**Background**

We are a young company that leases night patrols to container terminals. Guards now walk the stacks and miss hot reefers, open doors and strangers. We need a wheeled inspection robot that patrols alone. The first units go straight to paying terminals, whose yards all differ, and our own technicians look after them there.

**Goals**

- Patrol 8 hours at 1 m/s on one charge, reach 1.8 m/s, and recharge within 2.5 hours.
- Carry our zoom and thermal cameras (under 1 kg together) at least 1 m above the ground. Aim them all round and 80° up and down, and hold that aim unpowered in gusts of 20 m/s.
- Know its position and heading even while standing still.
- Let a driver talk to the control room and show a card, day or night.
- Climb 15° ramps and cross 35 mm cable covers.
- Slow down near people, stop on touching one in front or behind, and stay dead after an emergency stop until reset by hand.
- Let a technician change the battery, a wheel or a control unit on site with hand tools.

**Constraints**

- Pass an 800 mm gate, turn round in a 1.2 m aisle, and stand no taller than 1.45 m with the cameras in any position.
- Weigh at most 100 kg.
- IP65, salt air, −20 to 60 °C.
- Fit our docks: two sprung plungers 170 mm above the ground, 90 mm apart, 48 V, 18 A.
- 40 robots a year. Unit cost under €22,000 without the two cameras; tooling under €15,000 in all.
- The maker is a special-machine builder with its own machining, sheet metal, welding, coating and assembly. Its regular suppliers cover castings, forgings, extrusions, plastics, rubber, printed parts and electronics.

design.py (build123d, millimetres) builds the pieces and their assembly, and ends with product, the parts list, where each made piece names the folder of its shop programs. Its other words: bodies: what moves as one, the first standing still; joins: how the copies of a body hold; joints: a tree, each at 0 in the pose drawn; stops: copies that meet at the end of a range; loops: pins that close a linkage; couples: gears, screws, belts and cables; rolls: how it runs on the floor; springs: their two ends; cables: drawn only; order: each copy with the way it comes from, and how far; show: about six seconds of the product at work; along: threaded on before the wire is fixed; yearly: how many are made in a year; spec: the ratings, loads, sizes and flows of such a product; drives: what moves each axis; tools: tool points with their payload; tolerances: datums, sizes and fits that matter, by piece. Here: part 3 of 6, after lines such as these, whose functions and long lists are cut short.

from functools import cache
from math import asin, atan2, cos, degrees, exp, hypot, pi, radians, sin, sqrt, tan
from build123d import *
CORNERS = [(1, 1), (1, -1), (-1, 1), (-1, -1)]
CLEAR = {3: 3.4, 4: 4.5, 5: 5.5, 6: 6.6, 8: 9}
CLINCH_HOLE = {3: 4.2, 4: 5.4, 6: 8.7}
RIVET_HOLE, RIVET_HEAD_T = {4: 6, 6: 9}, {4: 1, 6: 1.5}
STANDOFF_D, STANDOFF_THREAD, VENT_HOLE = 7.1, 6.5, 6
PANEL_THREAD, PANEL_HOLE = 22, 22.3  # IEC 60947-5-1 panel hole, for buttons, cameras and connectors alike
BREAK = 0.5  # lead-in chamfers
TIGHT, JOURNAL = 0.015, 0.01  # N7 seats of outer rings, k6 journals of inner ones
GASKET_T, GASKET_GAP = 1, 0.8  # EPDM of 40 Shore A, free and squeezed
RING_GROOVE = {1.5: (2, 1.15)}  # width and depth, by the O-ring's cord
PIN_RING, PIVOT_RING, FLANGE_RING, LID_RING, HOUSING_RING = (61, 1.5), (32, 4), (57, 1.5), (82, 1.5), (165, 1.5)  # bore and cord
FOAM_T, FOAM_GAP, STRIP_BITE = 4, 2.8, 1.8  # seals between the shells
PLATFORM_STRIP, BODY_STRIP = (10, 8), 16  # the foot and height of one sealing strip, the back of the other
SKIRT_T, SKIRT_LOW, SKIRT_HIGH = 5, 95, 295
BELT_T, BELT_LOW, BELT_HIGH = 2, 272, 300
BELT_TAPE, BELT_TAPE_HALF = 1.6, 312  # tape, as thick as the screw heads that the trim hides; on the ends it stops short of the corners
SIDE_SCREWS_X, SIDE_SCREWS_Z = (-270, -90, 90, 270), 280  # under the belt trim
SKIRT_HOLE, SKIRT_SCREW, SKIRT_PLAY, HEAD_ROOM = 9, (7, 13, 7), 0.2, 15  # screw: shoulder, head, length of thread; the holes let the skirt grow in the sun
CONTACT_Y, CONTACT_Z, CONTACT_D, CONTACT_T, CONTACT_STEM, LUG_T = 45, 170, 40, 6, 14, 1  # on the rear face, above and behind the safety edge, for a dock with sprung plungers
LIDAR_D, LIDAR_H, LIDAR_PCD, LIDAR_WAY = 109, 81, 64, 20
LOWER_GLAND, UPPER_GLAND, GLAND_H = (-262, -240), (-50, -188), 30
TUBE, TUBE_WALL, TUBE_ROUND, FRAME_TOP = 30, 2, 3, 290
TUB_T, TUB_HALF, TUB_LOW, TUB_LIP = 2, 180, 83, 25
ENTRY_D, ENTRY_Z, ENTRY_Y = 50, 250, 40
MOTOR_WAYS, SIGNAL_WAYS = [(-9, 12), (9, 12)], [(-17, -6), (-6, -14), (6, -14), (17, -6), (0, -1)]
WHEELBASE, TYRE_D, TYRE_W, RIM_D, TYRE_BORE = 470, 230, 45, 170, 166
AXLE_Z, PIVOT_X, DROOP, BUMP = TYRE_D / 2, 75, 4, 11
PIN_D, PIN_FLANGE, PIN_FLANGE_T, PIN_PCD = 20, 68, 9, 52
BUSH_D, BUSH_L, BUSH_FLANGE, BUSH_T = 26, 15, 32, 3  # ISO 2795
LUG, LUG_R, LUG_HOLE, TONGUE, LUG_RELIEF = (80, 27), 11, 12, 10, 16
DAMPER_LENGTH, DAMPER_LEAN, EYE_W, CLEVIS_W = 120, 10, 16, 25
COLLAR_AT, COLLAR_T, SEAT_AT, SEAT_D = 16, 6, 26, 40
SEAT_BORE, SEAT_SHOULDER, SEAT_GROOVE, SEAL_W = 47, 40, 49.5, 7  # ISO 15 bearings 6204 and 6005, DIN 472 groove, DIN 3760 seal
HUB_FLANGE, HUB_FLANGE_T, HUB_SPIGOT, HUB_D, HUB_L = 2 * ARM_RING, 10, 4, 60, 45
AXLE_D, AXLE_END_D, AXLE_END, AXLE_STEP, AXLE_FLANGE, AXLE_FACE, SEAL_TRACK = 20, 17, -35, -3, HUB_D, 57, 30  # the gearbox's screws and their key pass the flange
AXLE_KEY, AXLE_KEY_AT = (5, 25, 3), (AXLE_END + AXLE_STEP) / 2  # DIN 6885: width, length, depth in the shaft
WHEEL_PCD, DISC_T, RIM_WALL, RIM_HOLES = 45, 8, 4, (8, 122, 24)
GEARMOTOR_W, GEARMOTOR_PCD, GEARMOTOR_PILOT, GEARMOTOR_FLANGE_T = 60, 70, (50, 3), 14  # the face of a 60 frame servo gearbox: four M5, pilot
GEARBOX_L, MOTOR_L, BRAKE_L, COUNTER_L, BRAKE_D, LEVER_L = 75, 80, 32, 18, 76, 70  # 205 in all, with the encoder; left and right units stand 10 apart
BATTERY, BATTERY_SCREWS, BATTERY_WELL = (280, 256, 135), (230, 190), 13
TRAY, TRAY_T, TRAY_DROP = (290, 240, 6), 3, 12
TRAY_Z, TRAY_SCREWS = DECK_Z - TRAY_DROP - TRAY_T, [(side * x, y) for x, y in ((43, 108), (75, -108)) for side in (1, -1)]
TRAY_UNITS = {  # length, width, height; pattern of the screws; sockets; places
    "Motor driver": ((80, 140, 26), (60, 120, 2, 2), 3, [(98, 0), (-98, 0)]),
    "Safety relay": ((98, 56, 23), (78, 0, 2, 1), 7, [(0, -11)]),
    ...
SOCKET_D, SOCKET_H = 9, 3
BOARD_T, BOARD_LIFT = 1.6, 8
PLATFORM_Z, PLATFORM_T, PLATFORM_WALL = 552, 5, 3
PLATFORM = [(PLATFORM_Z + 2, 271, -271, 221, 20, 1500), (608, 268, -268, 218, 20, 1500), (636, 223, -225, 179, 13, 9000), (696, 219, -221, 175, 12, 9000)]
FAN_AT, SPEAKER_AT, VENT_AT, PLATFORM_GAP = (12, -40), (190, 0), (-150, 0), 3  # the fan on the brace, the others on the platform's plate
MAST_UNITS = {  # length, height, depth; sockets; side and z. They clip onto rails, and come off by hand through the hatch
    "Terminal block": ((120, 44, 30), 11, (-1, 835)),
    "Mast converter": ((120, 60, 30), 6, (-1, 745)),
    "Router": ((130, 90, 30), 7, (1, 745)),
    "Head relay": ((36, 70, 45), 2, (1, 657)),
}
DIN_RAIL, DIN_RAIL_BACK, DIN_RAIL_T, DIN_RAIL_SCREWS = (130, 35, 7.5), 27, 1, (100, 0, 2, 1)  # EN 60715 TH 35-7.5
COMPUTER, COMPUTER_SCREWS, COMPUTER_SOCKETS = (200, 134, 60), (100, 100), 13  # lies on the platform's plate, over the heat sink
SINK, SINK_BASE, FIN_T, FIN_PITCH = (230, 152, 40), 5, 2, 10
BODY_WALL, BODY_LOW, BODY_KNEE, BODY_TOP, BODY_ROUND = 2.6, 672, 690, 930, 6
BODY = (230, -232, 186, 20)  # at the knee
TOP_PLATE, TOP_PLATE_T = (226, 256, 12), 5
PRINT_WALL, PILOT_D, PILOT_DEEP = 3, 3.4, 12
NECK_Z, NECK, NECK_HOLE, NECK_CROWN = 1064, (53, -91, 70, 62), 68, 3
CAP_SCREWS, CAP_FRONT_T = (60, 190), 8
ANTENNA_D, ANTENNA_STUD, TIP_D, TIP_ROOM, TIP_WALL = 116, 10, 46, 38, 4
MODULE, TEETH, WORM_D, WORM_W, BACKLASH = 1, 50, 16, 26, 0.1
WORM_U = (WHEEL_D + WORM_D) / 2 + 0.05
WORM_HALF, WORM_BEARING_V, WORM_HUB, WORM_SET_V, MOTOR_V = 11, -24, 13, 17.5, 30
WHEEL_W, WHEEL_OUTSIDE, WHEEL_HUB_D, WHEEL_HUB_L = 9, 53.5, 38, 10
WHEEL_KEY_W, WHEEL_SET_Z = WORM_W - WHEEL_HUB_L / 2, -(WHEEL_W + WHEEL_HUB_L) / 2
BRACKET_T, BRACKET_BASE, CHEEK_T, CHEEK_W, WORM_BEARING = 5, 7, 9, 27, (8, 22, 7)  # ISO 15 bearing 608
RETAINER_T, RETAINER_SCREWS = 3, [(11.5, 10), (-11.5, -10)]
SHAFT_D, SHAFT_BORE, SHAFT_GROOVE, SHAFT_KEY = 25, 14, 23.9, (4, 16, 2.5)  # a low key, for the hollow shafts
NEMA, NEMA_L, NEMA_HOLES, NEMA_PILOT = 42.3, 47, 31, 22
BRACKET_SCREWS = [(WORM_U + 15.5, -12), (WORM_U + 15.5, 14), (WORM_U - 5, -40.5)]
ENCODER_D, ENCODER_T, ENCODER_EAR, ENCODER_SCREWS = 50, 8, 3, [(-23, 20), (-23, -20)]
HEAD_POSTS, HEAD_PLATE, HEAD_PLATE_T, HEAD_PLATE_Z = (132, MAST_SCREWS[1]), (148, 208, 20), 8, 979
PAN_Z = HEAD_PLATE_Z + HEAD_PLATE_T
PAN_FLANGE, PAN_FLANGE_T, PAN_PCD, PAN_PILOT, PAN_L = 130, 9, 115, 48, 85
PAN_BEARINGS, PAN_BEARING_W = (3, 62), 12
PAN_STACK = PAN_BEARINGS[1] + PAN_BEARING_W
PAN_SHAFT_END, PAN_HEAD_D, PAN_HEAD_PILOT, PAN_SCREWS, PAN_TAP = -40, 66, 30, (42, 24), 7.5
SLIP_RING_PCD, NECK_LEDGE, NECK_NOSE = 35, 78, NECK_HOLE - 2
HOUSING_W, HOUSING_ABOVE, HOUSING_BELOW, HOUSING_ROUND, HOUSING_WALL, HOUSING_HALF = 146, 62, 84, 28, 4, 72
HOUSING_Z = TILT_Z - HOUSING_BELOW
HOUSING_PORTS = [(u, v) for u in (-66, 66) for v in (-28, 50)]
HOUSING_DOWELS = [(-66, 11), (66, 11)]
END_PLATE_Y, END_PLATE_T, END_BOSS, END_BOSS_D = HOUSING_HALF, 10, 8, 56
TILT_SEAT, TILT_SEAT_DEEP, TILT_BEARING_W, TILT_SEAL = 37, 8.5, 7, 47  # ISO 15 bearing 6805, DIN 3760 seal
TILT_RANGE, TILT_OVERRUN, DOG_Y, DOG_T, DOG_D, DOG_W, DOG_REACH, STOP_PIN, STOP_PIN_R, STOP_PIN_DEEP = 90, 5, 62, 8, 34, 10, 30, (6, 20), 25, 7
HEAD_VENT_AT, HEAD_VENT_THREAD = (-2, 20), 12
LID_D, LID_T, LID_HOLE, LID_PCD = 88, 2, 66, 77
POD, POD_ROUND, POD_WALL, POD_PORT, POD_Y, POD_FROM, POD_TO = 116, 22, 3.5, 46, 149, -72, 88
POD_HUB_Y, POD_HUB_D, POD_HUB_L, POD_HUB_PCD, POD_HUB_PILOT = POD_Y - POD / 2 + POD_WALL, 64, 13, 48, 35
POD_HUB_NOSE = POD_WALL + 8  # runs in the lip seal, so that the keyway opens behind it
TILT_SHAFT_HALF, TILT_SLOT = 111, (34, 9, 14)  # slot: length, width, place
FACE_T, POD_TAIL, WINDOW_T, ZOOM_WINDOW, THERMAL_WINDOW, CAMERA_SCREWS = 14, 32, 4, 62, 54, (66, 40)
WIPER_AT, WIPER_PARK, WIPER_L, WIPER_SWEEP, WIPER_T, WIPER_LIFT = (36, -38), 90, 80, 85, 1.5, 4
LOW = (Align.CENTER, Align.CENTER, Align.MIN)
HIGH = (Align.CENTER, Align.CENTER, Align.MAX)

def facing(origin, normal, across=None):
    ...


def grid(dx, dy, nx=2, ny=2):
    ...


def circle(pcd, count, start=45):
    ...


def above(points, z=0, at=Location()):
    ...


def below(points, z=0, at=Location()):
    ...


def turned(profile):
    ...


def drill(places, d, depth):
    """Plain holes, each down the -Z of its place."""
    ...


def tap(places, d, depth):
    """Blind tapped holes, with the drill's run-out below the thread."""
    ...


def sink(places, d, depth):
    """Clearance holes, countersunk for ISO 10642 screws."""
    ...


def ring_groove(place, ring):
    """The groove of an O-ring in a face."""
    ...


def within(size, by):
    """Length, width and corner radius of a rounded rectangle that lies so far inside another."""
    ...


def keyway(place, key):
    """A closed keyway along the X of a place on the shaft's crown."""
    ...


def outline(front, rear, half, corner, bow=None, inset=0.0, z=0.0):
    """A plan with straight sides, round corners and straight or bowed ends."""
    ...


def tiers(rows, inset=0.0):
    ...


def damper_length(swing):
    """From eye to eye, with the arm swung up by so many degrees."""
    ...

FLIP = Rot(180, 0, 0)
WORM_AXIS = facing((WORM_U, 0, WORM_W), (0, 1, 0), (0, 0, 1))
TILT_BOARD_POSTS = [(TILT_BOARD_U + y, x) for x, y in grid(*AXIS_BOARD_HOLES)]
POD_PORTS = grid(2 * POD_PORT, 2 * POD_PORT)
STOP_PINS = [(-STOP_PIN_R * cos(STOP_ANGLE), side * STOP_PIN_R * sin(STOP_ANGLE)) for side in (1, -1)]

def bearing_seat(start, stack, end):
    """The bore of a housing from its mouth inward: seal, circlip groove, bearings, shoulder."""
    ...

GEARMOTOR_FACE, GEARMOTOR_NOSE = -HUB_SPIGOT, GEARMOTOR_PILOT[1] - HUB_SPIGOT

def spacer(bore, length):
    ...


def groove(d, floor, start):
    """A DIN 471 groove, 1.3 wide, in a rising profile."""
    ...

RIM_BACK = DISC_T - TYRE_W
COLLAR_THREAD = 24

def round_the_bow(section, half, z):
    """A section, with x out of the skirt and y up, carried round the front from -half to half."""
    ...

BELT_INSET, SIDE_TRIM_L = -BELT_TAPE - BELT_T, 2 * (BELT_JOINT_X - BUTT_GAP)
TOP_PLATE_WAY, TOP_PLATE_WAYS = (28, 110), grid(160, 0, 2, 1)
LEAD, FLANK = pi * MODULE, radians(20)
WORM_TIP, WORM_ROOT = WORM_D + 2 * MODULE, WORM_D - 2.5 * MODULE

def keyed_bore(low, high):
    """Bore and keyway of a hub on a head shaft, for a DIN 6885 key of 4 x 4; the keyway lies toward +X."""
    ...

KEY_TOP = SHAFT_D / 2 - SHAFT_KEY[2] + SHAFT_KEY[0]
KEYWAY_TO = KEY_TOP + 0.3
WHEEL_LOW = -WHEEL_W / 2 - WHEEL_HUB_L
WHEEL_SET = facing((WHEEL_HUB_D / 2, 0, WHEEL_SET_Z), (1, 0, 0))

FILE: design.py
def tooth_ring(z):
    """The outline of the worm wheel at a height: what the worm leaves as it rolls through, with a gap toward +X."""
    root = WORM_U - sqrt((WORM_TIP / 2 + 0.2 * MODULE) ** 2 - z ** 2)
    tip = min(WORM_U - sqrt((WORM_D / 2 - MODULE) ** 2 - z ** 2), WHEEL_OUTSIDE / 2)

    def half_gap(r, side):
        turns = []
        for a in map(radians, range(-30, 31)):
            across = WORM_U - r * cos(a)
            if hypot(across, z) < WORM_TIP / 2 + 0.3 * MODULE:
                thread = (LEAD + BACKLASH) / 4 + (WORM_D / 2 - hypot(across, z)) * tan(FLANK)
                turns.append(a - (r * sin(a) - side * atan2(z, across) * MODULE / 2 - thread) / (MODULE * TEETH / 2))
        return max(turns)

    radii, step, edges = (root, (root + tip) / 2, tip), 2 * pi / TEETH, []
    ahead, back = ([side * half_gap(r, side) for r in radii] for side in (1, -1))
    for k in range(TEETH):
        rise, fall, following = ([Vector(r * cos(a + n * step), r * sin(a + n * step), z) for r, a in zip(radii, flank)] for flank, n in ((ahead, k), (back, k + 1), (ahead, k + 1)))
        edges += [Edge.make_three_point_arc(*rise), Edge.make_line(rise[-1], fall[-1]), Edge.make_three_point_arc(*fall[::-1]), Edge.make_line(fall[0], following[0])]
    return Wire(edges)


@cache
def worm_wheel():
    """A catalogue wheel, throated to its worm, so that the teeth bear along a line; its maker finishes bore and keyway to order."""
    with BuildPart() as wheel:
        add(Solid.make_loft([tooth_ring(k * WHEEL_W / 4) for k in range(-2, 3)]))
        add(turned([(0, WHEEL_LOW), (WHEEL_HUB_D, WHEEL_LOW, BREAK), (WHEEL_HUB_D, 0), (0, 0)]))
        keyed_bore(WHEEL_LOW, WHEEL_W / 2)
        add(turned([(0, WHEEL_LOW), (SHAFT_D + 2 * BREAK, WHEEL_LOW), (SHAFT_D, WHEEL_LOW + BREAK), (0, WHEEL_LOW + BREAK)]), mode=Mode.SUBTRACT)
        drill([WHEEL_SET], 4, WHEEL_HUB_D / 2 - KEY_TOP)  # M4
    return wheel.part


BRACKET_W, BRACKET_H, BRACKET_CUT, BRACKET_FROM, CHEEK_H, CHEEK_HOLE = 42, WORM_W + 21, 27.5, -46, WORM_W + 15, 18
MOTOR_FACE, CHEEK_FACE = WORM_AXIS * Pos(0, 0, MOTOR_V), WORM_AXIS * Pos(0, 0, WORM_BEARING_V)


def make_worm_bracket():
    """Its holes have play, so that the backlash is set on fitting."""
    with BuildPart() as bracket:
        for width, start, end, height in ((BRACKET_W, BRACKET_FROM, MOTOR_V, BRACKET_BASE), (CHEEK_W, WORM_BEARING_V - CHEEK_T, WORM_BEARING_V, CHEEK_H), (BRACKET_W, MOTOR_V - BRACKET_T, MOTOR_V, BRACKET_H)):
            with Locations((WORM_U, (start + end) / 2)):
                Box(width, end - start, height, align=LOW)
        Cylinder(BRACKET_CUT, BRACKET_BASE, align=LOW, mode=Mode.SUBTRACT)
        drill(above(BRACKET_SCREWS, BRACKET_BASE), CLEAR[4], BRACKET_BASE)
        drill([MOTOR_FACE], NEMA_PILOT + 0.05, BRACKET_T)  # NEMA 17 face
        drill(above(grid(NEMA_HOLES, NEMA_HOLES), 0, MOTOR_FACE), CLEAR[3], BRACKET_T)
        drill([CHEEK_FACE], WORM_BEARING[1] - TIGHT, WORM_BEARING[2])
        drill([CHEEK_FACE], CHEEK_HOLE, CHEEK_T)
        drill(above(RETAINER_SCREWS, 0, CHEEK_FACE), CLEAR[3], CHEEK_T)
    return bracket.part


def make_bearing_retainer():
    """Holds the worm's bearing in its seat, so that no thrust reaches the motor."""
    with BuildPart() as retainer:
        with BuildSketch():
            RectangleRounded(2 * (CHEEK_H - WORM_W), CHEEK_W, 2)
        extrude(amount=RETAINER_T)
        drill([Pos(0, 0, RETAINER_T)], CHEEK_HOLE, RETAINER_T)
        drill(above(RETAINER_SCREWS, RETAINER_T), 3, RETAINER_T)  # M3
    return retainer.part


# ------------------------------------------------------------------------------------------------ pan
def make_head_plate():
    """Drawn from below: z = 0 is the face that carries the drive."""
    with BuildPart() as plate:
        with BuildSketch():
            RectangleRounded(*HEAD_PLATE)
            Circle(PAN_PILOT / 2, mode=Mode.SUBTRACT)
        extrude(amount=-HEAD_PLATE_T)
        drill(above(grid(*HEAD_POSTS)), CLEAR[6], HEAD_PLATE_T)
        for places, thread in ((circle(PAN_PCD, 4), 6), (grid(*CAP_SCREWS), 5), (BRACKET_SCREWS, 4), (ENCODER_SCREWS, 3)):
            drill(above(places), thread, HEAD_PLATE_T)
    return plate.part


LEDGE_H, CROWN_H = NECK_Z - PRINT_WALL - FOAM_GAP - PAN_Z, NECK_Z + NECK_CROWN - PAN_Z
PAN_HOUSING = [(SEAT_SHOULDER, -4, BREAK), (PAN_PILOT - 0.04, -4, BREAK), (PAN_PILOT - 0.04, 0), (PAN_FLANGE, 0, BREAK), (PAN_FLANGE, PAN_FLANGE_T, BREAK),
               (NECK_LEDGE, PAN_FLANGE_T), (NECK_LEDGE, LEDGE_H, BREAK), (NECK_NOSE, LEDGE_H), (NECK_NOSE, CROWN_H), (HUB_D, CROWN_H + 2), (HUB_D, PAN_L, BREAK), *bearing_seat(PAN_BEARINGS[0], PAN_STACK, PAN_L)]


def make_pan_housing():
    """Its nose holds the lip seal above the cap's crown, where no water stands."""
    with BuildPart() as housing:
        add(turned(PAN_HOUSING))
        drill(above(circle(PAN_PCD, 4), PAN_FLANGE_T), CLEAR[6], PAN_FLANGE_T)
    return housing.part


PAN_SPACER = spacer(SHAFT_D, PAN_BEARINGS[1] - PAN_BEARINGS[0] - PAN_BEARING_W)


def make_pan_spacer():
    with BuildPart() as sleeve:
        add(turned(PAN_SPACER))
    return sleeve.part


PAN_FACE = HOUSING_Z - PAN_Z
PAN_SHAFT = [(SHAFT_BORE, PAN_SHAFT_END, BREAK), (SHAFT_D + JOURNAL, PAN_SHAFT_END, 1), *groove(SHAFT_D + JOURNAL, SHAFT_GROOVE, PAN_BEARINGS[0] - 1.3), (SHAFT_D + JOURNAL, PAN_STACK),
             (28, PAN_STACK), (28, PAN_STACK + 1.5), (SEAL_TRACK, PAN_STACK + 4), (SEAL_TRACK, PAN_L + 2), (PAN_HEAD_D, PAN_L + 2, BREAK), (PAN_HEAD_D, PAN_FACE, BREAK),
             (PAN_HEAD_PILOT - 0.05, PAN_FACE), (PAN_HEAD_PILOT - 0.05, PAN_FACE + 3.5, BREAK), (SHAFT_BORE, PAN_FACE + 3.5, 1)]
PAN_CROWN = facing((SHAFT_D / 2, 0, -HEAD_PLATE_T - WHEEL_KEY_W), (1, 0, 0), (0, 0, 1))


def make_pan_shaft():
    with BuildPart() as shaft:
        add(turned(PAN_SHAFT))
        tap(above(grid(*PAN_SCREWS), PAN_FACE), 5, PAN_TAP)  # blind, since they lie inside the O-ring
        keyway(PAN_CROWN, SHAFT_KEY)
    return shaft.part


# ------------------------------------------------------------------------------------------------ head
HOUSING_MIDDLE = (HOUSING_BELOW - HOUSING_ABOVE) / 2
HOUSING_TOP = facing((0, -HOUSING_ABOVE, 0), (0, -1, 0), (1, 0, 0))
HOUSING_FLOOR = facing((0, HOUSING_BELOW - HOUSING_WALL, 0), (0, -1, 0), (1, 0, 0))
HOUSING_FOOT, HOUSING_VENT = HOUSING_FLOOR * Pos(0, 0, -HOUSING_WALL) * FLIP, facing((HOUSING_W / 2, *HEAD_VENT_AT), (1, 0, 0))
HOUSING_ENDS = [Pos(0, 0, HOUSING_HALF), Rot(0, 180, 0) * Pos(0, 0, HOUSING_HALF)]
DOWEL_D, DOWEL_L, DOWEL_OUT, RIB_W, PORT_DEEP = 4, 16, 6, 9, 12


def walled(width, corner, wall, ribs, middle=0):
    """The section of an extruded tube, with a rib from its wall to each screw."""
    with BuildSketch(mode=Mode.PRIVATE) as room:
        with Locations((0, middle)):
            RectangleRounded(width - 2 * wall, width - 2 * wall, corner - wall)
        plain = room.sketch
        for at, toward in ribs:
            with Locations(Location((*at, 0), (0, 0, toward)) * Pos(10, 0)):
                SlotCenterToCenter(20, RIB_W, mode=Mode.SUBTRACT)
        fillet([v for v in room.vertices() if v.distance_to(plain.wire()) < 0.01 and min(hypot(v.X - x, v.Y - y) for (x, y), _ in ribs) < 0.7 * RIB_W], 1)
    with BuildSketch(mode=Mode.PRIVATE) as section:
        with Locations((0, middle)):
            RectangleRounded(width, width, corner)
        add(room.sketch, mode=Mode.SUBTRACT)
    return section.sketch


@cache
def housing_section():
    return walled(HOUSING_W, HOUSING_ROUND, HOUSING_WALL, [(at, 180 * (at[0] < 0)) for at in HOUSING_PORTS + HOUSING_DOWELS], HOUSING_MIDDLE)


def make_tilt_housing():
    """x forward, y down, z along the tilt axis."""
    with BuildPart() as housing:
        with BuildSketch():
            add(housing_section())
        extrude(amount=HOUSING_HALF, both=True)
        for end in HOUSING_ENDS:
            tap(above(HOUSING_PORTS, 0, end), 4, PORT_DEEP)
            drill(above(HOUSING_DOWELS, 0, end), DOWEL_D, DOWEL_L - DOWEL_OUT)
        drill([HOUSING_TOP], LID_HOLE, HOUSING_WALL)
        drill(above(circle(LID_PCD, 4), 0, HOUSING_TOP), 3, HOUSING_WALL)  # M3
        drill([HOUSING_FLOOR], PAN_HEAD_PILOT, HOUSING_WALL)
        drill(above(grid(*PAN_SCREWS), 0, HOUSING_FLOOR), CLEAR[5], HOUSING_WALL)
        drill([HOUSING_VENT], HEAD_VENT_THREAD, HOUSING_WALL)  # M12 x 1.5
        ring_groove(HOUSING_TOP, LID_RING)
        ring_groove(HOUSING_FOOT, FLANGE_RING)
    return housing.part


def gasket(section, holes):
    with BuildPart() as sheet:
        with BuildSketch():
            add(section)
            with Locations(*holes):
                Circle(CLEAR[4] / 2, mode=Mode.SUBTRACT)
        extrude(amount=GASKET_T)
    return sheet.part


def along_wall(width):
    """A band along the middle of the housing's wall."""
    with BuildSketch(mode=Mode.PRIVATE) as strip:
        with Locations((0, HOUSING_MIDDLE)):
            RectangleRounded(*within((HOUSING_W, HOUSING_W, HOUSING_ROUND), (HOUSING_WALL - width) / 2))
            RectangleRounded(*within((HOUSING_W, HOUSING_W, HOUSING_ROUND), (HOUSING_WALL + width) / 2), mode=Mode.SUBTRACT)
    return strip.sketch


END_SCREW_SEAT, END_WAY = 5.5, 33


def make_end_plate():
    """z = 0 is its inner face, which seats on the housing, metal on metal. Both sides are alike: the right one takes the drive, the left one the board and the stop pins."""
    outside = -END_PLATE_T - END_BOSS
    with BuildPart() as plate:
        with BuildSketch(), Locations((0, HOUSING_MIDDLE)):
            RectangleRounded(HOUSING_W, HOUSING_W, HOUSING_ROUND)
        extrude(amount=-END_PLATE_T)
        fillet(plate.edges().group_by(Axis.Z)[0], 2)
        Cylinder(END_BOSS_D / 2, -outside, align=HIGH)
        drill([Pos()], END_WAY, -outside)
        drill([Pos()], TILT_SEAT - TIGHT, TILT_SEAT_DEEP)
        drill([Pos(0, 0, outside) * FLIP], TILT_SEAL, SEAL_W + 0.3)
        chamfer(plate.edges().filter_by(GeomType.CIRCLE).filter_by(lambda e: (round(2 * e.radius), round(e.arc_center.Z)) in ((TILT_SEAT, 0), (TILT_SEAL, outside))), BREAK)
        drill(above(HOUSING_PORTS), CLEAR[4], END_PLATE_T)
        drill(below(HOUSING_PORTS, -END_PLATE_T), 8, END_PLATE_T - END_SCREW_SEAT)
        drill(above(HOUSING_DOWELS), DOWEL_D + 0.05, DOWEL_OUT + 1)
        drill(above(STOP_PINS), STOP_PIN[0], STOP_PIN_DEEP)
        width, depth = RING_GROOVE[HOUSING_RING[1]]
        extrude(along_wall(width), amount=-depth, mode=Mode.SUBTRACT)
        tap(above(BRACKET_SCREWS), 4, 6.2)
        tap(above(ENCODER_SCREWS + TILT_BOARD_POSTS), 3, 7)
    return plate.part


def make_lid():
    with BuildPart() as lid:
        Cylinder(LID_D / 2, LID_T, align=LOW)
        drill(above(circle(LID_PCD, 4), LID_T), CLEAR[3], LID_T)
    return lid.part


TILT_CLIP = END_PLATE_Y + TILT_SEAT_DEEP - TILT_BEARING_W - 0.15  # 0.3 of end play
POD_CLIP = POD_HUB_Y + POD_HUB_L  # outside each pod's hub
TILT_GROOVES = [-POD_CLIP - 1.3, -TILT_CLIP, TILT_CLIP - 1.3, POD_CLIP]
TILT_SHAFT = [(SHAFT_BORE, -TILT_SHAFT_HALF, BREAK), (SHAFT_D, -TILT_SHAFT_HALF, BREAK), *[corner for start in TILT_GROOVES for corner in groove(SHAFT_D, SHAFT_GROOVE, start)],
              (SHAFT_D, TILT_SHAFT_HALF, BREAK), (SHAFT_BORE, TILT_SHAFT_HALF, BREAK)]
POD_KEY_Y = POD_CLIP - SHAFT_KEY[1] / 2 - 1
TILT_CROWNS = [facing((SHAFT_D / 2, 0, z), (1, 0, 0), (0, 0, 1)) for z in (WHEEL_KEY_W - END_PLATE_Y, -POD_KEY_Y, POD_KEY_Y, DOG_Y)]
TILT_SLOT_PLACE = facing((0, SHAFT_D / 2, TILT_SLOT[2]), (0, 1, 0), (0, 0, 1))


def make_tilt_shaft():
    with BuildPart() as shaft:
        add(turned(TILT_SHAFT))
        for crown in TILT_CROWNS:
            keyway(crown, SHAFT_KEY)
        keyway(TILT_SLOT_PLACE, (TILT_SLOT[1], TILT_SLOT[0], SHAFT_D / 2 - 3))  # lets the cables into the bore
    return shaft.part


DOG_BORE, DOG_SET = SHAFT_D + 0.2, facing((DOG_REACH, 0, 0), (1, 0, 0))


def dog_blank():
    with BuildSketch(mode=Mode.PRIVATE) as blank:
        Circle(DOG_D / 2)
        Rectangle(DOG_REACH, DOG_W, align=(Align.MIN, Align.CENTER))
        fillet(blank.vertices(), 1.5)
        Circle(DOG_BORE / 2, mode=Mode.SUBTRACT)
    return blank.sketch


def make_stop_dog():
    """Keyed to the tilt shaft; meets a pin in the end plate just past each end of the range."""
    with BuildPart() as dog:
        with BuildSketch():
            add(dog_blank())
            Rectangle(KEYWAY_TO, SHAFT_KEY[0], align=(Align.MIN, Align.CENTER), mode=Mode.SUBTRACT)
        extrude(amount=DOG_T / 2, both=True)
        drill([DOG_SET], 4, DOG_REACH - KEY_TOP)  # M4
    return dog.part


POD_ENDS = [Pos(0, 0, POD_TO), Pos(0, 0, POD_FROM) * FLIP]
POD_SIDE = facing((POD / 2, 0, 0), (1, 0, 0), (0, 0, 1))


@cache
def pod_section():
    return walled(POD, POD_ROUND, POD_WALL, [(at, degrees(atan2(at[1], at[0]))) for at in POD_PORTS])


def make_pod_tube():
    """z along the line of sight, from the tilt axis; x toward the housing."""
    with BuildPart() as tube:
        with BuildSketch(Plane.XY.offset(POD_FROM)):
            add(pod_section())
        extrude(amount=POD_TO - POD_FROM)
        for end in POD_ENDS:
            tap(above(POD_PORTS, 0, end), 4, PORT_DEEP)
        drill([POD_SIDE], POD_HUB_PILOT, POD_WALL)
        sink(above(circle(POD_HUB_PCD, 4), 0, POD_SIDE), 4, POD_WALL)
    return tube.part


def make_pod_gasket():
    return gasket(pod_section(), POD_PORTS)


POD_HUB_END, POD_HUB_HEEL = END_PLATE_Y + TILT_SEAT_DEEP + 0.15 - POD_HUB_Y, 28.4
POD_HUB = [(SHAFT_D + 0.03, POD_HUB_END, 0.3), (POD_HUB_HEEL, POD_HUB_END, 0.3), (POD_HUB_HEEL, -POD_HUB_NOSE), (POD_HUB_PILOT - 0.05, -POD_HUB_NOSE, 0.8), (POD_HUB_PILOT - 0.05, 0),
           (POD_HUB_D, 0, BREAK), (POD_HUB_D, POD_HUB_L, BREAK), (SHAFT_D + 0.03, POD_HUB_L, 0.3)]
POD_HUB_SET, POD_HUB_TAP = facing((POD_HUB_D / 2, 0, POD_HUB_L / 2), (1, 0, 0)), 8


def make_pod_hub():
    """Shut in between the bearing's inner ring and a circlip; the set screw only takes the play out of the key."""
    with BuildPart() as hub:
        add(turned(POD_HUB))
        keyed_bore(POD_HUB_END, POD_HUB_L)
        ring_groove(FLIP, FLANGE_RING)
        tap(below(circle(POD_HUB_PCD, 4)), 4, POD_HUB_TAP)
        drill([POD_HUB_SET], 5, POD_HUB_D / 2 - KEY_TOP)  # M5
    return hub.part


FACE_SCREW_SEAT, FACE_ROUND, WINDOW_LEDGE = 9, 3, 4


def face_plate(window, wiper):
    with BuildPart() as plate:
        with BuildSketch():
            RectangleRounded(POD, POD, POD_ROUND)
        extrude(amount=FACE_T)
        fillet(plate.edges().group_by(Axis.Z)[-1], FACE_ROUND)
        drill([Pos(0, 0, FACE_T)], window + 0.2, WINDOW_T)
        drill([Pos(0, 0, FACE_T)], window - 2 * WINDOW_LEDGE, FACE_T)
        drill(above(POD_PORTS, FACE_T), CLEAR[4], FACE_T)
        drill(above(POD_PORTS, FACE_T), 8, FACE_T - FACE_SCREW_SEAT)
        tap(below(grid(*CAMERA_SCREWS)), 3, 7)
        if wiper:
            drill(above([WIPER_AT], FACE_T), 8, FACE_T)  # M8
    return plate.part


def make_zoom_face():
    return face_plate(ZOOM_WINDOW, True)


def make_thermal_face():
    return face_plate(THERMAL_WINDOW, False)


TAIL_SCREW_SEAT, TAIL_TAPER, TAIL_WELL, TAIL_WELL_OPEN = 6, 7, 8.5, 15


def make_pod_tail():
    with BuildPart() as tail:
        for wall, mode in ((0, Mode.ADD), (PRINT_WALL, Mode.SUBTRACT)):
            for z, inset in ((0, 0), (POD_TAIL / 3, 0), (POD_TAIL - wall, TAIL_TAPER)):
                with BuildSketch(Plane.XY.offset(z)):
                    RectangleRounded(POD - 2 * (inset + wall), POD - 2 * (inset + wall), POD_ROUND - wall)
                    if wall:
                        with Locations(*[(x * 1.05, y * 1.05) for x, y in POD_PORTS]):
                            Circle(10.5, mode=Mode.SUBTRACT)
            loft(ruled=True, mode=mode)
            if not wall:
                fillet(tail.edges().group_by(Axis.Z)[-1], 5)
        drill(above(POD_PORTS, TAIL_SCREW_SEAT), CLEAR[4], TAIL_SCREW_SEAT)
        drill(above(POD_PORTS, POD_TAIL), TAIL_WELL, POD_TAIL - TAIL_SCREW_SEAT)
        with BuildSketch(Plane.XY.offset(TAIL_WELL_OPEN)), PolarLocations(hypot(POD_PORT, POD_PORT), 4, 45):  # each well opens through the taper with a blunt rim
            Rectangle(TAIL_WELL, TAIL_WELL, align=(Align.MIN, Align.CENTER))
        extrude(amount=POD_TAIL - TAIL_WELL_OPEN, mode=Mode.SUBTRACT)
    return tail.part


WIPER_SHAFT, WIPER_FLAT = 5, 2
WIPER_COLLAR_D, WIPER_COLLAR_T = 6.4, 2  # the arm's seat on the servo's shaft; it passes the core of the face's M8


def d_section(d, flat):
    with BuildSketch(mode=Mode.PRIVATE) as section:
        Circle(d / 2)
        with Locations((flat, 0)):
            Rectangle(d, d, align=(Align.MIN, Align.CENTER), mode=Mode.SUBTRACT)
    return section.sketch


def make_wiper_arm():
    with BuildPart() as arm:
        with BuildSketch():
            Circle(5.5)
            with Locations((WIPER_L / 2, 0)):
                SlotCenterToCenter(WIPER_L - 4, 4)
            add(d_section(WIPER_SHAFT + 0.1, WIPER_FLAT + 0.05), mode=Mode.SUBTRACT)
        extrude(amount=WIPER_T)
    return arm.part


# ------------------------------------------------------------------------------------------------ standard parts
KEY_SIZE = {3: 2.5, 4: 3, 5: 4, 6: 5, 8: 6}


def socket_screw(profile, top, across_flats, deep):
    with BuildPart() as screw:
        add(turned(profile))
        with BuildSketch(Plane.XY.offset(top)):
            RegularPolygon(across_flats / 2, 6, major_radius=False)
        extrude(amount=-deep, mode=Mode.SUBTRACT)
    return screw.part


@cache
def cap_screw(d, length):  # ISO 4762
    head = {3: 5.5, 4: 7, 5: 8.5, 6: 10, 8: 13}[d]
    return socket_screw([(0, -length), (d, -length), (d, 0), (head, 0), (head, d), (0, d)], d, KEY_SIZE[d], d / 2)


@cache
def button_screw(d, length):  # ISO 7380
    head, high = {3: (5.7, 1.65), 4: (7.6, 2.2), 5: (9.5, 2.75), 6: (10.5, 3.3), 8: (14, 4.4)}[d]
    return socket_screw([(0, -length), (d, -length), (d, 0), (head, 0), (head, high / 4), (d, high), (0, high)], high, 0.64 * d, 0.6 * high)


@cache
def sunk_screw(d, length):  # ISO 10642
    return socket_screw([(0, -length), (d, -length), (d, -0.62 * d), (2.24 * d, 0), (0, 0)], 0, 0.64 * d, 0.4 * d)


@cache
def set_screw(d, length):  # ISO 4026
    return socket_screw([(0, -length), (d, -length, 0.15 * d), (d, 0), (0, 0)], 0, d / 2, d / 2)


@cache
def tapping_screw(length):
    return socket_screw([(0, -length), (4.2, -length), (4.2, 0), (8, 0), (8, 3.5, 1), (0, 3.5)], 3.5, 3, 2)


def shoulder_screw(d, length, thread, tip, head, high):  # ISO 7379; z = 0 at the shoulder
    return socket_screw([(0, -tip), (thread, -tip), (thread, 0), (d - 0.03, 0), (d - 0.03, length), (head, length), (head, length + high), (0, length + high)], length + high, d / 2, high / 2)


@cache
def skirt_screw(grip):  # z = 0 at the shoulder, which seats on the frame, so that the plastic carries no preload
    (shoulder, head, thread), under, top = SKIRT_SCREW, grip + SKIRT_PLAY, grip + BELT_TAPE - 0.1
    return socket_screw([(0, -thread), (4, -thread), (4, 0), (shoulder, 0), (shoulder, under), (head, under), (head, top), (0, top)], top, 3, 2.5)


TAPE_H = SKIRT_HIGH - BELT_LOW


@cache
def belt_tape():
    with BuildSketch() as section:
        Rectangle(BELT_TAPE, TAPE_H, align=(Align.MIN, Align.MIN))
    return round_the_bow(section.sketch, BELT_TAPE_HALF, BELT_LOW)


@cache
def side_tape():  # both halves, as they are pressed together
    with BuildPart() as tape:
        Box(SIDE_TRIM_L, TAPE_H, BELT_TAPE, align=LOW)
        drill(above([(x, SIDE_SCREWS_Z - BELT_LOW - TAPE_H / 2) for x in SIDE_SCREWS_X], BELT_TAPE), HEAD_ROOM, BELT_TAPE)
    return tape.part


@cache
def hexagon_bolt(d, length, across_flats, high):  # ISO 4017
    with BuildPart() as bolt:
        with BuildSketch():
            RegularPolygon(across_flats / 2, 6, major_radius=False)
        extrude(amount=high)
        Cylinder(d / 2, length, align=HIGH)
    return bolt.part


def dowel(d, length):  # ISO 2338
    return lathed((0, 0), (d, 0, 0.4), (d, length, 0.4), (0, length))

@cache
def nut(d, across_flats, high):
    with BuildPart() as hexagon:
        with BuildSketch():
            RegularPolygon(across_flats / 2, 6, major_radius=False)
            Circle(d / 2, mode=Mode.SUBTRACT)
        extrude(amount=high)
    return hexagon.part


@cache
def lathed(*profile):
    with BuildPart() as piece:
        add(turned(list(profile)))
    return piece.part


def ring(bore, outside, width):
    return lathed((bore, 0), (outside, 0), (outside, width), (bore, width))


def inner_ring(bore, split, width):  # of a ball bearing, with its balls' track left out
    return lathed((bore, 0, 0.3), (split, 0), (split, width), (bore, width, 0.3))


def outer_ring(split, outside, width):
    return lathed((split + 0.1, 0.2), (outside - (outside - split) / 3, 0.2), (outside - (outside - split) / 3, 0), (outside, 0, 0.3), (outside, width, 0.3),
                  (outside - (outside - split) / 3, width), (outside - (outside - split) / 3, width - 0.2), (split + 0.1, width - 0.2))


def clinch_nut(d):
    body, high = {4: (7.9, 2), 6: (11, 4)}[d]
    return lathed((d, -0.9), (CLINCH_HOLE[d], -0.9), (CLINCH_HOLE[d], 0), (body, 0), (body, high), (d, high))


RIVET_THREAD = {4: (3.7, 12.7), 6: (3.7, 13.7)}  # from the sheet's face, once it is set


def rivet_nut(d):  # closed end, at its length as set, without the bulge behind the sheet
    (start, end), body, head, high = RIVET_THREAD[d], RIVET_HOLE[d] - 0.1, 2 * d + 1, RIVET_HEAD_T[d]
    return lathed((0, -end - 3), (body, -end - 3, 0.4), (body, 0), (head, 0), (head, high), (1.2 * d, high), (1.2 * d, -start), (d, -start), (d, -end), (0, -end))


@cache
def o_ring(bore, cord):
    with BuildPart() as seal:
        Torus((bore + cord) / 2, cord / 2)
    return seal.part


@cache
def housing_ring():
    """An O-ring as it lies in the end plate's groove."""
    with BuildPart() as seal:
        extrude(along_wall(HOUSING_RING[1]), amount=HOUSING_RING[1] / 2, both=True)
        fillet(seal.edges().filter_by(Axis.Z, reverse=True), 0.48 * HOUSING_RING[1])
    return seal.part


@cache
def tube_plug():
    with BuildPart() as plug:
        with BuildSketch():
            RectangleRounded(TUBE, TUBE, TUBE_ROUND)
        extrude(amount=3)
        with BuildSketch():
            RectangleRounded(TUBE - 2 * TUBE_WALL, TUBE - 2 * TUBE_WALL, TUBE_ROUND - TUBE_WALL)
            Rectangle(TUBE - 4 * TUBE_WALL, TUBE - 4 * TUBE_WALL, mode=Mode.SUBTRACT)
        extrude(amount=-12)
    return plug.part


def boom_plug():
    return lathed((0, 0), (TIP_ROOM - 4, 0), (TIP_ROOM - 4, -5), (TIP_ROOM, -5, 0.8), (TIP_ROOM, 0), (TIP_ROOM + 3, 0), (TIP_ROOM + 3, 1), (TIP_ROOM / 2, 4), (0, 4))


LUG_BARREL = facing((20, 0, 3.5), (1, 0, 0))


@cache
def ring_lug():
    with BuildPart() as lug:
        with BuildSketch():
            Circle(6)
            Rectangle(12, 5, align=(Align.MIN, Align.CENTER))
            Circle(3.2, mode=Mode.SUBTRACT)
        extrude(amount=LUG_T)
        with Locations(LUG_BARREL):
            Cylinder(3.4, 10, align=HIGH)
    return lug.part


@cache
def din_rail():
    length, width, high = DIN_RAIL
    half = [(DIN_RAIL_BACK / 2, 0), (DIN_RAIL_BACK / 2, high - DIN_RAIL_T), (width / 2, high - DIN_RAIL_T), (width / 2, high), (DIN_RAIL_BACK / 2 - DIN_RAIL_T, high), (DIN_RAIL_BACK / 2 - DIN_RAIL_T, DIN_RAIL_T)]
    with BuildPart() as rail:
        with BuildSketch(Plane.YZ):
            Polygon(*half, *[(-y, z) for y, z in half[::-1]], align=None)
        extrude(amount=length / 2, both=True)
        drill(above(grid(*DIN_RAIL_SCREWS), DIN_RAIL_T), CLEAR[4], DIN_RAIL_T)
    return rail.part


def platform_strip():  # its foot is stuck on the plate, and its hollow bulb, drawn solid, leans on the cover
    (foot, high), plan, outer = PLATFORM_STRIP, PLATFORM[0][1:], PLATFORM_WALL - STRIP_BITE + 0.3
    with BuildPart() as strip:
        loft([outline(*plan, inset=inset, z=z) for z, inset in ((0, outer), (high / 2, outer), (high, outer + high / 2))], ruled=True)
        extrude(outline(*plan, inset=PLATFORM_WALL + PLATFORM_GAP + foot), amount=high, mode=Mode.SUBTRACT)
    return strip.part


def body_strip():  # its back is stuck round the platform's neck, and its hollow bulb, drawn solid, leans on the shell
    low, outer = BODY_LOW + 1, BODY_WALL - STRIP_BITE - 0.5
    with BuildPart() as strip:
        loft([outline(*BODY, inset=inset, z=low + BODY_STRIP * part) for part, inset in ((0, outer + 3), (0.2, outer), (0.5, outer), (1, outer + 6))], ruled=True)
        add(tiers(PLATFORM[2:]), mode=Mode.SUBTRACT)
    return strip.part


def flanged_bush():
    return lathed((PIN_D, BUSH_T - BUSH_L, 0.6), (BUSH_D, BUSH_T - BUSH_L, 0.6), (BUSH_D, 0), (BUSH_FLANGE, 0), (BUSH_FLANGE, BUSH_T, 0.6), (PIN_D, BUSH_T, 0.6))


def shaft_seal(shaft, bore):  # DIN 3760 A; its air side on z = 0
    return lathed((shaft + 3, 0), (bore, 0, 0.6), (bore, SEAL_W, 0.6), (bore - 4, SEAL_W), (bore - 4, 2), (shaft + 4.5, 2), (shaft + 4.5, 6.5), (shaft + 3, 6.5), (shaft, 5), (shaft + 3, 2))


@cache
def circlip(inside, outside, thickness, gap):
    with BuildPart() as clip:
        with BuildSketch():
            Circle(outside / 2)
            Circle(inside / 2, mode=Mode.SUBTRACT)
            Rectangle(gap, outside, align=(Align.CENTER, Align.MAX), mode=Mode.SUBTRACT)
            with Locations(*[(side * (gap / 2 + 2), -sqrt(((inside + outside) / 4) ** 2 - (gap / 2 + 2) ** 2)) for side in (1, -1)]):
                Circle(0.8, mode=Mode.SUBTRACT)
        extrude(amount=thickness)
    return clip.part


@cache
def parallel_key(key):
    with BuildPart() as bar:
        with BuildSketch():
            SlotOverall(key[1], key[0])
        extrude(amount=key[0])
    return bar.part


@cache
def hexagon_standoff():
    with BuildPart() as standoff:
        with BuildSketch():
            RegularPolygon(5.5 / 2, 6, major_radius=False, rotation=30)
        extrude(amount=BOARD_LIFT)
        add(turned([(0, 0), (6.5, 0, 0.44), (6.5, BOARD_LIFT, 0.44), (3, BOARD_LIFT), (3, 2), (0, 2)]), mode=Mode.INTERSECT)
        add(turned([(0, -6), (3, -6, 0.3), (3, -0.75), (2.35, -0.75), (2.35, 0), (0, 0)]))
    return standoff.part


# ------------------------------------------------------------------------------------------------ bought units
def sockets(places):
    with Locations(*places):
        Cylinder(SOCKET_D / 2, SOCKET_H, align=LOW)


def socket_row(size, count):
    return above(grid(size[0] / (count + 0.5), 0, count, 1), size[2])


def boxed_unit(size, screws, count, more=()):
    """A closed case with sockets on top, and below it tapped holes or, without screws, the jaws of a clip for the rail."""
    with BuildPart() as case:
        Box(*size, align=LOW)
        chamfer(case.edges().group_by(Axis.Z)[-1], 1.5)
        if size[1] > 80:  # cooling fins
            with Locations(*above([(0, side * size[1] * k / 10) for side in (1, -1) for k in (2, 3, 4)], size[2])):
                Box(size[0], size[1] / 25, 4, align=HIGH, mode=Mode.SUBTRACT)
        if screws:
            tap(below(grid(*screws)), 4, 8)
        else:
            Box(size[0] / 2, DIN_RAIL[1] + 6, 3 * DIN_RAIL_T, align=HIGH)
            Box(size[0], DIN_RAIL[1], DIN_RAIL_T, align=HIGH, mode=Mode.SUBTRACT)
            Box(size[0], DIN_RAIL[1] - 6, 3 * DIN_RAIL_T, align=HIGH, mode=Mode.SUBTRACT)
        sockets([*socket_row(size, count), *more])
    return case.part


MOTOR_LEADS = [side * (ENTRY_Y + x) for side in (1, -1) for x, _ in MOTOR_WAYS]
DRIVER_SOCKETS = [facing((TRAY_UNITS["Motor driver"][0][0] / 2, y, TRAY_Z - ENTRY_Z - MOTOR_WAYS[0][1]), (1, 0, 0)) for y in MOTOR_LEADS]
SOCKET_CASE, _, _, (SOCKET_AT,) = TRAY_UNITS["Battery socket"]
BATTERY_SOCKETS = [facing((-SOCKET_CASE[0] / 2, y, 50), (-1, 0, 0)) for y in (-8, 8)] + [facing((-SOCKET_CASE[0] / 2, -8, 34), (-1, 0, 0))]  # plus, minus, CAN
FUSE_SOCKETS = [Pos(x, -12, TRAY_UNITS["Fuse block"][0][2]) for x, _ in grid(16, 0, 4, 1)]  # battery plus and minus, returns of the rear and front drivers
MORE_SOCKETS = {
    "Motor driver": [Pos(0, 14, TRAY_UNITS["Motor driver"][0][2]), *DRIVER_SOCKETS],  # the first takes torque-off, the brakes' supply and the speed signals
    "Safety relay": above([(x, -17) for x in (-30, 0, 30)] + [(sx * (40 - 12 * (sy > 0)), 17) for sx, sy in CORNERS], TRAY_UNITS["Safety relay"][0][2]),  # rear driver, lidar, front driver; the brakes' release contacts
    "Terminal block": [Pos(0, 13, MAST_UNITS["Terminal block"][0][2])],  # slip ring
    "Fuse block": FUSE_SOCKETS,
    "Battery socket": BATTERY_SOCKETS,
}
BOXES = {**{name: row[:3] for name, row in TRAY_UNITS.items()}, **{name: (size, None, count) for name, (size, count, _) in MAST_UNITS.items()}, "Computer": (COMPUTER, COMPUTER_SCREWS, COMPUTER_SOCKETS)}


@cache
def unit(name):
    return boxed_unit(*BOXES[name], MORE_SOCKETS.get(name, ()))


def battery():
    """Its contacts lie in a well, whose flared mouth leads the floating socket in."""
    with BuildPart() as pack:
        Box(*BATTERY, align=LOW)
        fillet(pack.edges().filter_by(Axis.Z), 6)
        tap(below(grid(*BATTERY_SCREWS)), 6, 11)
        for depth, room in ((0, 8), (4, 1), (BATTERY_WELL, 1)):
            with BuildSketch(Plane.XY.offset(BATTERY[2] - depth)), Locations(SOCKET_AT):
                Rectangle(SOCKET_CASE[0] + room, SOCKET_CASE[1] + room)
        loft(ruled=True, mode=Mode.SUBTRACT)
    return pack.part


def heat_sink():
    """z = 0 is its back; the fins run along the robot."""
    with BuildPart() as sink_profile:
        Box(*SINK[:2], SINK_BASE, align=LOW)
        with GridLocations(0, FIN_PITCH, 1, SINK[1] // FIN_PITCH + 1):
            Box(SINK[0], FIN_T, SINK[2], align=LOW)
        drill(above(grid(*COMPUTER_SCREWS), SINK_BASE), CLEAR[4], SINK_BASE)
    return sink_profile.part


OUTPUT_D, MOTOR_AT = 28, GEARMOTOR_FACE - GEARBOX_L
BRAKE_AT = MOTOR_AT - MOTOR_L
COUNTER_AT, BRAKE_MIDDLE = BRAKE_AT - BRAKE_L, BRAKE_AT - BRAKE_L / 2
LEVER_SEATS = [facing((way * BRAKE_D / 2, 0, BRAKE_MIDDLE), (way, 0, 0)) for way in (1, -1)]  # the brake's release yoke takes its lever on either side
GEARMOTOR_SOCKETS = [facing((0, high, z), (0, 1, 0)) for high, z in ((GEARMOTOR_W / 2, COUNTER_AT - COUNTER_L / 2), (GEARMOTOR_W / 2, BRAKE_AT + 10), (BRAKE_D / 2 - 0.5, BRAKE_MIDDLE))]  # encoder, power, release contact


@cache
def gearmotor():
    """In the hub's frame: pilot, flange, planetary gearbox, motor, brake and encoder. With its damper unbolted, the arm hangs below the skirt, and hub and drive draw out of it."""
    with BuildPart() as case:
        add(turned([(0, GEARMOTOR_NOSE), (GEARMOTOR_PILOT[0] - 0.04, GEARMOTOR_NOSE, BREAK), (GEARMOTOR_PILOT[0] - 0.04, GEARMOTOR_FACE), (GEARMOTOR_W - 1, GEARMOTOR_FACE), (GEARMOTOR_W - 1, BRAKE_AT),
                    (BRAKE_D, BRAKE_AT, 2), (BRAKE_D, COUNTER_AT, 2), (0, COUNTER_AT)]))
        for start, length in ((GEARMOTOR_FACE, GEARMOTOR_FLANGE_T), (MOTOR_AT, MOTOR_L), (COUNTER_AT, COUNTER_L)):
            with BuildSketch(Plane.XY.offset(start)):
                RectangleRounded(GEARMOTOR_W, GEARMOTOR_W, 5)
            extrude(amount=-length)
        drill([Pos(0, 0, GEARMOTOR_NOSE)], OUTPUT_D + 0.1, GEARMOTOR_NOSE - AXLE_END + 3.1)
        tap(LEVER_SEATS, 6, 10)
        drill(above(circle(GEARMOTOR_PCD, 4), GEARMOTOR_FACE), 5, GEARMOTOR_FLANGE_T)  # M5
        sockets(GEARMOTOR_SOCKETS)
    return case.part


def brake_lever():
    """Reached from under the skirt's end; pulled aside, it latches, frees the wheel and opens the brake's release contact. Its swing isn't drawn"""
    return lathed((0, -8), (6, -8, 0.6), (6, 0), (9, 0), (9, 4), (6, 4), (6, LEVER_L - 24), (14, LEVER_L - 20), (14, LEVER_L, 3), (0, LEVER_L))


@cache
def gearmotor_output():
    with BuildPart() as sleeve:
        add(turned([(0, AXLE_END - 3), (OUTPUT_D, AXLE_END - 3), (OUTPUT_D, AXLE_STEP), (AXLE_END_D, AXLE_STEP, BREAK), (AXLE_END_D, AXLE_END - 1), (0, AXLE_END - 1)]))
        with Locations((0, 0, AXLE_END)):
            Box(AXLE_END_D / 2 + 2.3, AXLE_KEY[0], -AXLE_END, align=(Align.MIN, Align.CENTER, Align.MIN), mode=Mode.SUBTRACT)
    return sleeve.part


@cache
def tyre():
    with BuildPart() as band_tyre:
        add(turned([(TYRE_BORE, RIM_BACK), (TYRE_D, RIM_BACK), (TYRE_D, DISC_T), (TYRE_BORE, DISC_T)]))
        fillet(band_tyre.edges().filter_by(GeomType.CIRCLE).group_by(SortBy.RADIUS)[-1], 9)
        with Locations(*[(0, 0, DISC_T - TYRE_W * k / 3) for k in (1, 2)]):
            add(turned([(TYRE_D - 8, -1.5), (TYRE_D + 2, -2.5), (TYRE_D + 2, 2.5), (TYRE_D - 8, 1.5)]), mode=Mode.SUBTRACT)
    return band_tyre.part


PISTON_D, PISTON_T, ROD_D, GLAND_AT, DAMPER_END = 20, 6, 8, 66, 72
STROKE = [damper_length(BUMP) - DAMPER_LENGTH, damper_length(-DROOP) - DAMPER_LENGTH]
PISTON_AT = GLAND_AT - STROKE[1] - PISTON_T


@cache
def damper_body():
    """From the upper eye, z toward the lower one; its piston stops at both ends of the stroke."""
    with BuildPart() as body:
        add(turned([(0, 13), (COLLAR_THREAD, 13, 1), (COLLAR_THREAD, DAMPER_END, 1), (ROD_D + 0.1, DAMPER_END), (ROD_D + 0.1, GLAND_AT), (PISTON_D, GLAND_AT), (PISTON_D, PISTON_AT + STROKE[0]), (0, PISTON_AT + STROKE[0])]))
        with BuildSketch(Plane.YZ):
            Circle(8.5)
            Rectangle(17, 14, align=(Align.CENTER, Align.MIN))
            Circle(5, mode=Mode.SUBTRACT)
        extrude(amount=EYE_W / 2 - 0.1, both=True)
        add(turned([(COLLAR_THREAD - 2.5, -9), (2 * COLLAR_THREAD, -9), (2 * COLLAR_THREAD, 13), (COLLAR_THREAD - 2.5, 13)]), mode=Mode.SUBTRACT)  # the collar's thread passes over the eye
    return body.part


@cache
def damper_rod():
    seat = DAMPER_LENGTH - SEAT_AT
    with BuildPart() as rod:
        add(turned([(0, PISTON_AT), (PISTON_D - 0.1, PISTON_AT), (PISTON_D - 0.1, PISTON_AT + PISTON_T), (ROD_D, PISTON_AT + PISTON_T), (ROD_D, seat - 3), (26.5, seat - 3), (26.5, seat), (SEAT_D, seat), (SEAT_D, seat + 4, 1), (0, seat + 4)]))
        with BuildSketch(Plane.YZ), Locations((0, DAMPER_LENGTH)):
            Circle(9)
            Rectangle(18, SEAT_AT - 4, align=(Align.CENTER, Align.MAX))
            Circle(4, mode=Mode.SUBTRACT)
        extrude(amount=CLEVIS_W / 2, both=True)
        with Locations((0, 0, DAMPER_LENGTH)):
            Box(TONGUE + 0.4, 20, 2 * LUG_R + 8, mode=Mode.SUBTRACT)
    return rod.part


@cache
def grommet(hole, sheet, *ways):
    """Each way is closed by a membrane, which its cable pierces."""
    with BuildPart() as entry:
        add(turned([(0, -sheet - 3), (hole, -sheet - 3), (hole + 4, -sheet), (hole, -sheet), (hole, 0), (hole + 8, 0), (hole + 8, 3, 1), (0, 3)]))
        for points, d in ways:
            drill(above(points, 3), d, sheet + 5.4)
    return entry.part


def cable_entry():
    return grommet(ENTRY_D, TUB_T, (tuple(MOTOR_WAYS), 8.4), (tuple(SIGNAL_WAYS), 6.4))


def edge_guard():
    """Lines a slot in the top plate."""
    with BuildPart() as strip:
        for z, wider, high in ((0, 6, 1.5), (-TOP_PLATE_T, 0, TOP_PLATE_T), (-TOP_PLATE_T - 1.5, 2, 1.5)):
            with BuildSketch(Plane.XY.offset(z)):
                SlotOverall(TOP_PLATE_WAY[1] + wider, TOP_PLATE_WAY[0] + wider, rotation=90)
                SlotOverall(TOP_PLATE_WAY[1] - 4, TOP_PLATE_WAY[0] - 4, rotation=90, mode=Mode.SUBTRACT)
            extrude(amount=high)
    return strip.part


def vent():
    return lathed((0, 0), (19, 0), (19, 0.3), (0, 0.3))


def screw_vent():
    return lathed((5, -6), (HEAD_VENT_THREAD, -6, 0.8), (HEAD_VENT_THREAD, 0), (17, 0), (17, 6, 1.5), (0, 6), (0, 3), (5, 3))


def blind_standoff():
    return lathed((0, 0), (STANDOFF_D, 0), (STANDOFF_D, TRAY_DROP), (4, TRAY_DROP), (4, TRAY_DROP - STANDOFF_THREAD), (0, TRAY_DROP - STANDOFF_THREAD))


def panel_unit(back, *front):
    """Anything that sits in a 22 mm panel hole: the thread and a barrel behind z = 0, the given profile before it."""
    return lathed((0, -back), (20, -back, 1), (20, -12), (PANEL_THREAD, -12), (PANEL_THREAD, 0), *front)


BUTTON_BACK, SENSOR_BACK, CONNECTOR_BACK = 40, 20, 13.5


def stop_button():
    return panel_unit(BUTTON_BACK, (29.5, 0), (29.5, 11), (22, 11), (22, 18), (40, 18), (40, 30, 4), (0, 32))


def reset_button():
    return panel_unit(BUTTON_BACK, (28, 0), (28, 3, 1), (19, 3), (19, 2.5), (0, 2.5))


def key_switch():
    return panel_unit(BUTTON_BACK, (29.5, 0), (29.5, 9, 2), (14, 9), (14, 11), (0, 11))


def sonar():
    return panel_unit(SENSOR_BACK, (28, 0), (28, 3, 1), (16, 3), (16, 2), (0, 2))


def night_camera():
    return panel_unit(SENSOR_BACK, (32, 0), (32, 4, 1.5), (20, 4), (18, 2), (10, 2), (0, 3.5))


def front_camera():
    with BuildPart() as camera:
        add(panel_unit(SENSOR_BACK, (0, 0)))
        with BuildSketch():
            SlotOverall(44, 26)
        extrude(amount=4)
        chamfer(camera.edges().group_by(Axis.Z)[-1], 1.5)
        drill(above(grid(18, 0, 2, 1), 4), 12, 1.5)
    return camera.part


def trunk_connector():
    return panel_unit(CONNECTOR_BACK, (30, 0), (30, 5), (27, 5), (27, GLAND_H - 8, 1), (22, GLAND_H - 8), (22, GLAND_H), (0, GLAND_H))


ELBOW_OUT = facing((-GLAND_H, 0, GLAND_H), (-1, 0, 0))


def trunk_elbow():
    with BuildPart() as elbow:
        add(panel_unit(CONNECTOR_BACK, (30, 0), (30, 5), (27, 5), (27, GLAND_H + 13, 5), (0, GLAND_H + 13)))
        with Locations(ELBOW_OUT):
            Cylinder(11, GLAND_H, align=HIGH)
    return elbow.part


def antenna():
    """Its two leads leave through the hollow stud."""
    return lathed((0, -TIP_WALL), (12, -TIP_WALL), (12, -ANTENNA_STUD), (PANEL_THREAD, -ANTENNA_STUD, 1), (PANEL_THREAD, 0), (ANTENNA_D - 30, 0), (ANTENNA_D, 8), (ANTENNA_D, 20), (ANTENNA_D - 10, 27), (ANTENNA_D / 2, 30), (0, 31))


def lidar():
    with BuildPart() as scanner:
        add(turned([(0, 0), (LIDAR_D, 0, 1), (LIDAR_D, 22), (LIDAR_D - 4, 22), (LIDAR_D - 4, 62), (LIDAR_D, 62), (LIDAR_D, LIDAR_H, 4), (0, LIDAR_H)]))
        tap(below(circle(LIDAR_PCD, 4)), 5, 10)
        sockets([FLIP])
    return scanner.part
